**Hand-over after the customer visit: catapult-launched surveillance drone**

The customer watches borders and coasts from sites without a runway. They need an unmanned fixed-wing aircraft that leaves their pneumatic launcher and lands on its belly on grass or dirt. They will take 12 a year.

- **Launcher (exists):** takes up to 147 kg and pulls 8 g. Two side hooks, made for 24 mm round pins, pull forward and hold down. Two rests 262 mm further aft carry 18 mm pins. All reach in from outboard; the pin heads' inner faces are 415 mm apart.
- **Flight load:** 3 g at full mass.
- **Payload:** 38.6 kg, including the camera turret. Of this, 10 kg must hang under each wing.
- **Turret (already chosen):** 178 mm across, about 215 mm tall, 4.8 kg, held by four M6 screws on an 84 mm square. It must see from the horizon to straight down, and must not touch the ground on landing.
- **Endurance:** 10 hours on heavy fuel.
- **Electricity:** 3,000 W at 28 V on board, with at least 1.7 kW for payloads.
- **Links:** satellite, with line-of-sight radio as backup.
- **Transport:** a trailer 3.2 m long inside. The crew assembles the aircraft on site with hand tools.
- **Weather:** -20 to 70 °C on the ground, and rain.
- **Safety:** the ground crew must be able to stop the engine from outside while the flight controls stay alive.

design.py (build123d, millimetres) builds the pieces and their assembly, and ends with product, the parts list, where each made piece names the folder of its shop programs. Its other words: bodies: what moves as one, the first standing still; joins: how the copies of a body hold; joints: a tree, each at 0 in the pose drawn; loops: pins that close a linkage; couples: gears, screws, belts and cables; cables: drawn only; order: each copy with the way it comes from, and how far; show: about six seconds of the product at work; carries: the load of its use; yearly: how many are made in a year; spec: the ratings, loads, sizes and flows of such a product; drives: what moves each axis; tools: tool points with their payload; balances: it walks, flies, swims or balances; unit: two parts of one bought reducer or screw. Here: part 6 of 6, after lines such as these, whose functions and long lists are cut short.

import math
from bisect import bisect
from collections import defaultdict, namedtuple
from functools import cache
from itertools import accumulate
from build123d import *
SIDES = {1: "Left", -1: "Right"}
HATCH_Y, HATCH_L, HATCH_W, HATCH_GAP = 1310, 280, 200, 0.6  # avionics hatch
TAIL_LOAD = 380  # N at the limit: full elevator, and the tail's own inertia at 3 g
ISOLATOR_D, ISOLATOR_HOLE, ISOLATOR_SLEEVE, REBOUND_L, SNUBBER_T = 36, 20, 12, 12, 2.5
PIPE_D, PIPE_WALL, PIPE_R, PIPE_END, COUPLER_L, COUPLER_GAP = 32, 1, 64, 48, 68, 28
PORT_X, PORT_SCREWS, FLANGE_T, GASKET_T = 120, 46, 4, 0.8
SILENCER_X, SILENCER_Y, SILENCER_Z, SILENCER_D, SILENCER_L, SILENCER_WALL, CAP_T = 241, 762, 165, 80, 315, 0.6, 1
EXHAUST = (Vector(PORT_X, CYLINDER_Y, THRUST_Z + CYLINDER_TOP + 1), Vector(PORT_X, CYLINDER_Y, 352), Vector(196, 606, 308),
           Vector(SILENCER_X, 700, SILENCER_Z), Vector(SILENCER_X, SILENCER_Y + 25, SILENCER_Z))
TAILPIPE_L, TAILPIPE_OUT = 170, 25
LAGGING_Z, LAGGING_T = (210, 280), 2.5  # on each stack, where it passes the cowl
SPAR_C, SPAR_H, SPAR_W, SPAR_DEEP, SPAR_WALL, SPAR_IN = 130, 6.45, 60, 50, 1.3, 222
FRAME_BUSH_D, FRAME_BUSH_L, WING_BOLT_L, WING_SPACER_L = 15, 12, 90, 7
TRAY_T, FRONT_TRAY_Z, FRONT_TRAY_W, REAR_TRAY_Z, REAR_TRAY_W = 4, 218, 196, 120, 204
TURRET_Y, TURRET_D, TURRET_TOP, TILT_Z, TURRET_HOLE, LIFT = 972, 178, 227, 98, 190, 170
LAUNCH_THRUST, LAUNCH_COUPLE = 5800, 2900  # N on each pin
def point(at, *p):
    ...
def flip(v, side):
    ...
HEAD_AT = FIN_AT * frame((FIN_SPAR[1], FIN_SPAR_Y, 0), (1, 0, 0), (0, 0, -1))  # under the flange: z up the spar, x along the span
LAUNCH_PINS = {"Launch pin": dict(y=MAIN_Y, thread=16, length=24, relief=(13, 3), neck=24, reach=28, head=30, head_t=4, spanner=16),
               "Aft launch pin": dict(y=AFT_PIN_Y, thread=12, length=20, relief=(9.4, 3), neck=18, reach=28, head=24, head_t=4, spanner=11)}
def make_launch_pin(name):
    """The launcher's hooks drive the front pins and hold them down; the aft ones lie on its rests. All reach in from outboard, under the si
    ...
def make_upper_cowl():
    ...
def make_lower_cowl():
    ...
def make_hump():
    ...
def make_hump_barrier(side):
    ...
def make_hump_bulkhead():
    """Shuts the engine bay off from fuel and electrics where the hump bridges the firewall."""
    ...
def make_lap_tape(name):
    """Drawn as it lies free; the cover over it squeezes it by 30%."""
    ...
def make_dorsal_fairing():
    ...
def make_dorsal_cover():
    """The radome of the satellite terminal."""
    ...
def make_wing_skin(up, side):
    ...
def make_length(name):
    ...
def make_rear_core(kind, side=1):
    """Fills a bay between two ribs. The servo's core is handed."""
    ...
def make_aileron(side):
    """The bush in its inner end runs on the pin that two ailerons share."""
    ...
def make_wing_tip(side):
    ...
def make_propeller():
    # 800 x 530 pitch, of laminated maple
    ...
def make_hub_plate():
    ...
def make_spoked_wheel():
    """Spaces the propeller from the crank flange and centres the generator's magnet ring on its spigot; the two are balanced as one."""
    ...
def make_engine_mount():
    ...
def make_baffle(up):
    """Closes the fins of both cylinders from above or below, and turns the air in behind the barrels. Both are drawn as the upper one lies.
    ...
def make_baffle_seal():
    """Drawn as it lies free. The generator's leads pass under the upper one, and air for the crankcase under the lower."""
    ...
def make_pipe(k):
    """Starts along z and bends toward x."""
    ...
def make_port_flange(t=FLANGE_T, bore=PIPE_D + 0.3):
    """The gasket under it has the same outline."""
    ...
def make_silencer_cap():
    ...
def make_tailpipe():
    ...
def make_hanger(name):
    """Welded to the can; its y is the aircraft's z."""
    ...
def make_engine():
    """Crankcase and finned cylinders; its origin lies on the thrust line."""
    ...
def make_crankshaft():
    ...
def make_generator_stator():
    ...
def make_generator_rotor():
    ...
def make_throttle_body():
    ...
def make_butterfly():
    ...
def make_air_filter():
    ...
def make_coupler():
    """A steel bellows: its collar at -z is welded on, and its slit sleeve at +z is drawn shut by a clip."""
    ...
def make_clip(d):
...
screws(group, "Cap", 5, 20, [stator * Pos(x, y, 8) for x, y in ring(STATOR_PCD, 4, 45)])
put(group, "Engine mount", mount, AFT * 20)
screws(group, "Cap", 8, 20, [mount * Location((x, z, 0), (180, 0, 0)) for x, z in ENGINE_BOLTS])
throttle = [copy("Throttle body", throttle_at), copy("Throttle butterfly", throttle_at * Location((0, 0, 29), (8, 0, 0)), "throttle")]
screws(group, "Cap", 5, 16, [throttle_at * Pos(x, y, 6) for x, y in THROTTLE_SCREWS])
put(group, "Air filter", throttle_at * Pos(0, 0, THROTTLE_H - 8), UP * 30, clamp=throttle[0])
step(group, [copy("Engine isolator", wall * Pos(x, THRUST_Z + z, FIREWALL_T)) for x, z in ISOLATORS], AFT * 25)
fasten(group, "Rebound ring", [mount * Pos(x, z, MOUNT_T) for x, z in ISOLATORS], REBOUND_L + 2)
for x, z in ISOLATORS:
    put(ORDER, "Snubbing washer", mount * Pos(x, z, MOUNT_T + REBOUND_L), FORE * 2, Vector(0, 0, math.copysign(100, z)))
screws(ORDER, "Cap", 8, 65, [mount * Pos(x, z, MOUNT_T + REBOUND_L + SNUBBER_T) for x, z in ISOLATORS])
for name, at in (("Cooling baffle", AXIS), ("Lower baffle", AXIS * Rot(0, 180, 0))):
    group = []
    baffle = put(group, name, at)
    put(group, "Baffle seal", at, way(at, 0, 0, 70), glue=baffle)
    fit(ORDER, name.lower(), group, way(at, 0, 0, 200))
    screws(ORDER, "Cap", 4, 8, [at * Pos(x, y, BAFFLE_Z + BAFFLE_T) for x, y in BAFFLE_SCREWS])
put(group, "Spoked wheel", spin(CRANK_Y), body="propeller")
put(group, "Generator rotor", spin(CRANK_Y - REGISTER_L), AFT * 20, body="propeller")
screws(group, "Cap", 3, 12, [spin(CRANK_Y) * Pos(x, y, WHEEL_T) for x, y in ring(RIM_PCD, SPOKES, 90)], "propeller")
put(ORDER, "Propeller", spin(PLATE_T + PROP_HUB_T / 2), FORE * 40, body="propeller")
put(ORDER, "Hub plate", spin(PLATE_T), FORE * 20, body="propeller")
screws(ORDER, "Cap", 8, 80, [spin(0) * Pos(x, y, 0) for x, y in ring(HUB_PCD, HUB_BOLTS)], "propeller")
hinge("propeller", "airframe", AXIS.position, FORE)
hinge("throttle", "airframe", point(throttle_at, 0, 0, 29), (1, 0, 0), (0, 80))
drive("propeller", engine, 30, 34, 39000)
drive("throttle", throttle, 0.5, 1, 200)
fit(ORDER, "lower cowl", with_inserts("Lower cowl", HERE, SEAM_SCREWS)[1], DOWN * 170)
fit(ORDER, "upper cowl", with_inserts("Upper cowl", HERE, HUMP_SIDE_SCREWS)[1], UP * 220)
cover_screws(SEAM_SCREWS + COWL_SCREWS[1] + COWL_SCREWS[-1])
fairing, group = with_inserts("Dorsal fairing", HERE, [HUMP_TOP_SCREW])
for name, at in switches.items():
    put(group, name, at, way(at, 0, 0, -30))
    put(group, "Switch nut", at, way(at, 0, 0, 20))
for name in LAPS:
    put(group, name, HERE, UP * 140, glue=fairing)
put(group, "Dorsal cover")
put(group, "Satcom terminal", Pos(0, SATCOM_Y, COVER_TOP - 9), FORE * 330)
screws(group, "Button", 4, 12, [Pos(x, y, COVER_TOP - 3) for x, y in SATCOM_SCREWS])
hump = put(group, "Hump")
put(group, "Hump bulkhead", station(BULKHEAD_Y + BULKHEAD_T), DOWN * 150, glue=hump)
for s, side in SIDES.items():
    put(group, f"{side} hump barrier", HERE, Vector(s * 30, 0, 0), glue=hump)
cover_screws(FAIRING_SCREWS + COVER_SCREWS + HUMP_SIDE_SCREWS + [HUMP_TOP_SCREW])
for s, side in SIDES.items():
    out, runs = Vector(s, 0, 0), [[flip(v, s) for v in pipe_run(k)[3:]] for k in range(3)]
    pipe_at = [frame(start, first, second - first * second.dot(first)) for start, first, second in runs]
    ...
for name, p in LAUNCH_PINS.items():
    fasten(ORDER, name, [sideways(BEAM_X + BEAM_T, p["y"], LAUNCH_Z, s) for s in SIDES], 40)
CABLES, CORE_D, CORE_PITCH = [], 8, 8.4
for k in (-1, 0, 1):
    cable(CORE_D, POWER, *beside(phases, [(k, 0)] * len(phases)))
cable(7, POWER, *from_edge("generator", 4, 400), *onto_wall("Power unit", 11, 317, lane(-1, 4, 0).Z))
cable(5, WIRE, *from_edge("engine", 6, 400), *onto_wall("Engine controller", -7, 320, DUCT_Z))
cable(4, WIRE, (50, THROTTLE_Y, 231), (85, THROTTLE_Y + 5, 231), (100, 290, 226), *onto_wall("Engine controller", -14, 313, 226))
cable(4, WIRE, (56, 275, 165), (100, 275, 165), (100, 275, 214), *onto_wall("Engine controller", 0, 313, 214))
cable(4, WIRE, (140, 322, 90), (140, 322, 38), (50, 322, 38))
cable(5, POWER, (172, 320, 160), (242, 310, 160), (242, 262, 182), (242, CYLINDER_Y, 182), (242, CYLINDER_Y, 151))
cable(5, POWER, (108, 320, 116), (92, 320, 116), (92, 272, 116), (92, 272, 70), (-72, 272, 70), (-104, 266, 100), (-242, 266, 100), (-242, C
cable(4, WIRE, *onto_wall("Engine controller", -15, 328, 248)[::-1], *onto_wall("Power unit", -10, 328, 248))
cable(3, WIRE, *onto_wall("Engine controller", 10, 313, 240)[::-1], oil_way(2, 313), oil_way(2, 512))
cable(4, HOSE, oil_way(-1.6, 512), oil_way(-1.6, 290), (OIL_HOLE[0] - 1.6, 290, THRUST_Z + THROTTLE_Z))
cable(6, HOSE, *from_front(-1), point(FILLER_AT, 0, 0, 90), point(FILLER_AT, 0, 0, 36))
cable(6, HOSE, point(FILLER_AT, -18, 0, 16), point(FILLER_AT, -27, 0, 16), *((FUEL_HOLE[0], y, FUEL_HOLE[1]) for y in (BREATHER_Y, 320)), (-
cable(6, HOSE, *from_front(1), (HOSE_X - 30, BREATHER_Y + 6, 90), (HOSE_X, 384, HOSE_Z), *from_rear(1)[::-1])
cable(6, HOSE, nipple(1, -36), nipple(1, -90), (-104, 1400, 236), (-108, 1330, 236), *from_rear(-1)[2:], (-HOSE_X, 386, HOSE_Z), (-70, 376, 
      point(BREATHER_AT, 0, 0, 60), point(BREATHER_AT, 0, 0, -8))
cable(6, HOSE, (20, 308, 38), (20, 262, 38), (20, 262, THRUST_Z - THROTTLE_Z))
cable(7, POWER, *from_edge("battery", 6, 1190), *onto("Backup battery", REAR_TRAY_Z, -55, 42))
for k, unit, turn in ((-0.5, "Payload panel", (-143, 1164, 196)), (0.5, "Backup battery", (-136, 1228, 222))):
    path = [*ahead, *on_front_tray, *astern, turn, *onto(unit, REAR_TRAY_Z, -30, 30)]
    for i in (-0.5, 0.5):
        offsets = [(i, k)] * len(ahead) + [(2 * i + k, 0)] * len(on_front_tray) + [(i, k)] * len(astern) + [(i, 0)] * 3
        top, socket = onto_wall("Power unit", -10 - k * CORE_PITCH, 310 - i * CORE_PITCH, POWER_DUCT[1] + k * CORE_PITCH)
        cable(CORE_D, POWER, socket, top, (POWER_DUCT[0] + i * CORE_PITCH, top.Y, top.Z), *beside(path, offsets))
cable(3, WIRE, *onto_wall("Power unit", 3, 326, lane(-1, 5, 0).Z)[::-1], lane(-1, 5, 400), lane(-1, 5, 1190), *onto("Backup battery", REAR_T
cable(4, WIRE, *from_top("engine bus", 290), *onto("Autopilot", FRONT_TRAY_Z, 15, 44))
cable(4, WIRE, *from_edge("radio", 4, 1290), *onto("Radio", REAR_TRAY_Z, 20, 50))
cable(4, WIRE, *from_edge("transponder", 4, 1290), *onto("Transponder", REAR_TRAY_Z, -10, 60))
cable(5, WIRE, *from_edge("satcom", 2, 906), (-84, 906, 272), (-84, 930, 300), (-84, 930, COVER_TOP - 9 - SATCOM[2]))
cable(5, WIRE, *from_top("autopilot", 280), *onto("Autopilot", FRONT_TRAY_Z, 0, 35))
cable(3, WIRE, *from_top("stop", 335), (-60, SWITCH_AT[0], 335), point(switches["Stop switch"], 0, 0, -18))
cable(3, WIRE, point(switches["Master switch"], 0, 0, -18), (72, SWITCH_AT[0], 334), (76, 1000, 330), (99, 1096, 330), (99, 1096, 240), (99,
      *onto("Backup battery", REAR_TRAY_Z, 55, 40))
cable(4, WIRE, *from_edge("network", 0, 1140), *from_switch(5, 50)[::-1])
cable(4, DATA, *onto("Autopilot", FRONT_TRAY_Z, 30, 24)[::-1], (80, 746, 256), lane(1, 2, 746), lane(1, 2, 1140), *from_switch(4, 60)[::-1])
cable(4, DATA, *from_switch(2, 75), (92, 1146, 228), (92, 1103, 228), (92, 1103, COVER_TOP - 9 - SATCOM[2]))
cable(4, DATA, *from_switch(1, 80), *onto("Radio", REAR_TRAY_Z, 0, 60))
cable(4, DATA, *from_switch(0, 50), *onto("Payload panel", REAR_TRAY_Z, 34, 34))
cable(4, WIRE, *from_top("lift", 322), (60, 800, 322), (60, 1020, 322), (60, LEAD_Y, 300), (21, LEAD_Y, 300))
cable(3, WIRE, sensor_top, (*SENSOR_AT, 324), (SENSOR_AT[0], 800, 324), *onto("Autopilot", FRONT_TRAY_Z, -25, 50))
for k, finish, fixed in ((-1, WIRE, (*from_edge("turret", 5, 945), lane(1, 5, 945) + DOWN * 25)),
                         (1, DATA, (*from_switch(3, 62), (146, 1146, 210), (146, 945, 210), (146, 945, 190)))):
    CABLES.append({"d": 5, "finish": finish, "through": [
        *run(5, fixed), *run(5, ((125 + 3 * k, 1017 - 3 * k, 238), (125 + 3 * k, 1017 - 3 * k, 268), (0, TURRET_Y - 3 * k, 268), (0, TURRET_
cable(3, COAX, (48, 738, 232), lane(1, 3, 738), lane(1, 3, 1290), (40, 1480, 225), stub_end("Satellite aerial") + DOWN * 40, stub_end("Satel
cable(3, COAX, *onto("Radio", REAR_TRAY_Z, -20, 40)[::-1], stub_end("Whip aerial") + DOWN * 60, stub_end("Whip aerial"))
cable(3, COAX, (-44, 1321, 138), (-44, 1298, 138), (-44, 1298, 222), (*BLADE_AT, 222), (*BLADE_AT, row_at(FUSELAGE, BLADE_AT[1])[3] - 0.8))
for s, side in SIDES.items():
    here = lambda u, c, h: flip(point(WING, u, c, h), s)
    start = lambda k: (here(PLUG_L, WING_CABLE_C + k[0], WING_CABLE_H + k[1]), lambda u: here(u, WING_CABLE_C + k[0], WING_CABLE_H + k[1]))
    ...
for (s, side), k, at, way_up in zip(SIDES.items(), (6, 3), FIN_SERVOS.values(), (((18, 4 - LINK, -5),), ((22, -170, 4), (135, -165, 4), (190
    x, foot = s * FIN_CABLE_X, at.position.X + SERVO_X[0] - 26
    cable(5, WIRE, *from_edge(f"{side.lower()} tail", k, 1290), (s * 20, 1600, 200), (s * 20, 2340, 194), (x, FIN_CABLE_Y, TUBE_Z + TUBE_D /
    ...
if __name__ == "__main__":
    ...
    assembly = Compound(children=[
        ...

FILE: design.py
        *[at * make_screw("Tapping", 3.5, 16) for at in PLACES["Tapping screw 3.5x16"]],  # Tapping screw 3.5x16
        *[at * make_tip_lamp() for at in PLACES["Tip lamp"]],  # Tip lamp
        PLACES["Right lower skin"][0] * make_wing_skin(-1, -1),  # Right lower skin-1
        *[at * make_rear_core("Servo", -1) for at in PLACES["Right servo core"]],  # Right servo core
        PLACES["Right upper skin"][0] * make_wing_skin(1, -1),  # Right upper skin-1
        PLACES["Right wing tip"][0] * make_wing_tip(-1),  # Right wing tip-1
        *[at * make_aileron(-1) for at in PLACES["Right aileron"]],  # Right aileron
        *[at * make_wing_bolt() for at in PLACES["Wing bolt"]],  # Wing bolt
        *[at * make_washer(10, 18, WING_SPACER_L) for at in PLACES["Wing bolt spacer"]],  # Wing bolt spacer
        *[at * make_washer(8, 16, WASHER_T) for at in PLACES["Washer M8"]],  # Washer M8
        *[at * make_lock_nut(8) for at in PLACES["Lock nut M8"]],  # Lock nut M8
        PLACES["Engine"][0] * make_engine(),  # Engine-1
        PLACES["Crankshaft"][0] * make_crankshaft(),  # Crankshaft-1
        PLACES["Generator stator"][0] * make_generator_stator(),  # Generator stator-1
        PLACES["Engine mount"][0] * make_engine_mount(),  # Engine mount-1
        *[at * make_screw("Cap", 8, 20) for at in PLACES["Cap screw M8x20"]],  # Cap screw M8x20
        PLACES["Throttle body"][0] * make_throttle_body(),  # Throttle body-1
        PLACES["Throttle butterfly"][0] * make_butterfly(),  # Throttle butterfly-1
        PLACES["Air filter"][0] * make_air_filter(),  # Air filter-1
        *[at * make_isolator() for at in PLACES["Engine isolator"]],  # Engine isolator
        *[at * make_washer(ISOLATOR_SLEEVE, ISOLATOR_D, REBOUND_L) for at in PLACES["Rebound ring"]],  # Rebound ring
        *[at * make_washer(8, ISOLATOR_D, SNUBBER_T) for at in PLACES["Snubbing washer"]],  # Snubbing washer
        *[at * make_screw("Cap", 8, 65) for at in PLACES["Cap screw M8x65"]],  # Cap screw M8x65
        PLACES["Cooling baffle"][0] * make_baffle(1),  # Cooling baffle-1
        PLACES["Lower baffle"][0] * make_baffle(-1),  # Lower baffle-1
        *[at * make_baffle_seal() for at in PLACES["Baffle seal"]],  # Baffle seal
        PLACES["Spoked wheel"][0] * make_spoked_wheel(),  # Spoked wheel-1
        PLACES["Generator rotor"][0] * make_generator_rotor(),  # Generator rotor-1
        *[at * make_screw("Cap", 3, 12) for at in PLACES["Cap screw M3x12"]],  # Cap screw M3x12
        PLACES["Propeller"][0] * make_propeller(),  # Propeller-1
        PLACES["Hub plate"][0] * make_hub_plate(),  # Hub plate-1
        *[at * make_screw("Cap", 8, 80) for at in PLACES["Cap screw M8x80"]],  # Cap screw M8x80
        PLACES["Lower cowl"][0] * make_lower_cowl(),  # Lower cowl-1
        PLACES["Upper cowl"][0] * make_upper_cowl(),  # Upper cowl-1
        PLACES["Dorsal fairing"][0] * make_dorsal_fairing(),  # Dorsal fairing-1
        PLACES["Stop switch"][0] * make_stop_switch(),  # Stop switch-1
        *[at * make_thin_nut(6, 10, 3.2) for at in PLACES["Switch nut"]],  # Switch nut
        PLACES["Master switch"][0] * make_stop_switch(),  # Master switch-1
        PLACES["Hump tape"][0] * make_lap_tape("Hump tape"),  # Hump tape-1
        PLACES["Cover tape"][0] * make_lap_tape("Cover tape"),  # Cover tape-1
        PLACES["Dorsal cover"][0] * make_dorsal_cover(),  # Dorsal cover-1
        PLACES["Satcom terminal"][0] * make_satcom_terminal(),  # Satcom terminal-1
        *[at * make_screw("Button", 4, 12) for at in PLACES["Button screw M4x12"]],  # Button screw M4x12
        PLACES["Hump"][0] * make_hump(),  # Hump-1
        PLACES["Hump bulkhead"][0] * make_hump_bulkhead(),  # Hump bulkhead-1
        PLACES["Left hump barrier"][0] * make_hump_barrier(1),  # Left hump barrier-1
        PLACES["Right hump barrier"][0] * make_hump_barrier(-1),  # Right hump barrier-1
        *[at * make_port_flange(GASKET_T, PIPE_D - 2 * PIPE_WALL) for at in PLACES["Port gasket"]],  # Port gasket
        *[at * make_port_flange() for at in PLACES["Port flange"]],  # Port flange
        *[at * make_pipe(0) for at in PLACES["Exhaust stack"]],  # Exhaust stack
        *[at * make_round(PIPE_D + 2 * LAGGING_T, LAGGING_Z[1] - LAGGING_Z[0], PIPE_D) for at in PLACES["Stack lagging"]],  # Stack lagging
        *[at * make_pipe(1) for at in PLACES["Exhaust pipe"]],  # Exhaust pipe
        *[at * make_coupler() for at in PLACES["Exhaust coupler"]],  # Exhaust coupler
        *[at * make_clip(PIPE_D + 3) for at in PLACES["Exhaust clip"]],  # Exhaust clip
        *[at * make_buffer(*BUFFERS["Silencer buffer"][:4]) for at in PLACES["Silencer buffer"]],  # Silencer buffer
        *[at * make_length("Silencer can") for at in PLACES["Silencer can"]],  # Silencer can
        *[at * make_silencer_cap() for at in PLACES["Silencer cap"]],  # Silencer cap
        *[at * make_pipe(2) for at in PLACES["Silencer inlet"]],  # Silencer inlet
        *[at * make_tailpipe() for at in PLACES["Tailpipe"]],  # Tailpipe
        *[at * make_hanger("Silencer hanger") for at in PLACES["Silencer hanger"]],  # Silencer hanger
        *[at * make_hanger("Silencer stay") for at in PLACES["Silencer stay"]],  # Silencer stay
        *[at * make_screw("Cap", 6, 8) for at in PLACES["Cap screw M6x8"]],  # Cap screw M6x8
        *[at * make_launch_pin("Launch pin") for at in PLACES["Launch pin"]],  # Launch pin
        *[at * make_launch_pin("Aft launch pin") for at in PLACES["Aft launch pin"]],  # Aft launch pin
    ])

product = {
    "name": "Surveillance aircraft, standard form",
    "yearly": 12,
    "pieces": PIECES,
    "bodies": dict(BODIES),
    "joins": JOINS,
    "joints": JOINTS,
    "loops": LOOPS,

    "couples": [{"follows": "lift screw", "drive": "turret lift", "ratio": 180, "between": [stepper[1], nut], "unit": True}],
    "drives": DRIVES,
    # The 38.6 kg of payload: the turret's own 4.8, 10 under each wing and the rest in the bay
    "tools": [{"on": tray, "at": [0, HATCH_Y, REAR_TRAY_Z + TRAY_T], "payload_kg": 13.8},
              *({"on": f"Hardpoint-{k}", "at": xyz(at.position), "payload_kg": 10} for k, at in enumerate(PLACES["Hardpoint"], 1))],
    "carries": [{"on": [tray], "newtons": 135}, {"on": ["Hardpoint-1", "Hardpoint-2"], "newtons": 196}],
    "balances": True,
    "cables": CABLES,
    "order": ORDER,
    "show": [{"move": {"throttle": 70, "propeller": 720}, "seconds": 1},
             {"move": {"propeller": 2160, "turret lift": LIFT, "left elevator": 37, "right elevator": 20}, "seconds": 1.5, "steady": True},
             {"move": {"propeller": 3600, "turret pan": 120, "turret tilt": 60, "left inner aileron": 29, "left outer aileron": 18, "right inner aileron": -18,
                       "right outer aileron": -14, "upper rudder": 22, "lower rudder": 22}, "seconds": 1.5, "steady": True},
             {"move": {"propeller": 5040, "turret pan": -90, "turret tilt": 20, "left inner aileron": -7, "left outer aileron": -18, "right inner aileron": 18,
                       "right outer aileron": 22, "upper rudder": -22, "lower rudder": -22, "left elevator": -3, "right elevator": -20}, "seconds": 1.5, "steady": True},
             {"move": {"propeller": 6120, "throttle": 0, "turret lift": 0, "turret pan": 0, "turret tilt": 0, "upper rudder": 0, "lower rudder": 0,
                       **{f"{side} {surface}": 0 for side in ("left", "right") for surface in ("inner aileron", "outer aileron", "elevator")}}, "seconds": 1.5}],
    "spec": {"size": [5547, 2896, None], "grams": 78000, "volts": 28, "watts": 3000,
             "loads": [*({"on": f"{name}-{k}", "newtons": round(force.length), "way": xyz(force.normalized()), "at": xyz(point(at, 0, 0, 15))}
                         for name, force in zip(LAUNCH_PINS, (FORE * LAUNCH_THRUST + DOWN * LAUNCH_COUPLE, UP * LAUNCH_COUPLE)) for k, at in enumerate(PLACES[name], 1)),
                       {"on": "Tail head-1", "newtons": TAIL_LOAD, "way": [0, 0, -1], "at": xyz(HEAD_AT.position)},
                       *({"on": f"Main spar-{k}", "newtons": 1900, "way": [0, 0, 1], "at": xyz(point(at, 950, 0, SPAR_DEEP / 2))} for k, at in enumerate(PLACES["Main spar"], 1))],
             "flows": [{"of": "exhaust gas", "bar": 0.1, "bore": PIPE_D - 2 * PIPE_WALL - 1, "in": xyz(flip(EXHAUST[0] + UP * 8, s)),
                        "out": [s * SILENCER_X, SILENCER_Y + SILENCER_L + TAILPIPE_OUT - 5, SILENCER_Z]} for s in SIDES]},
}
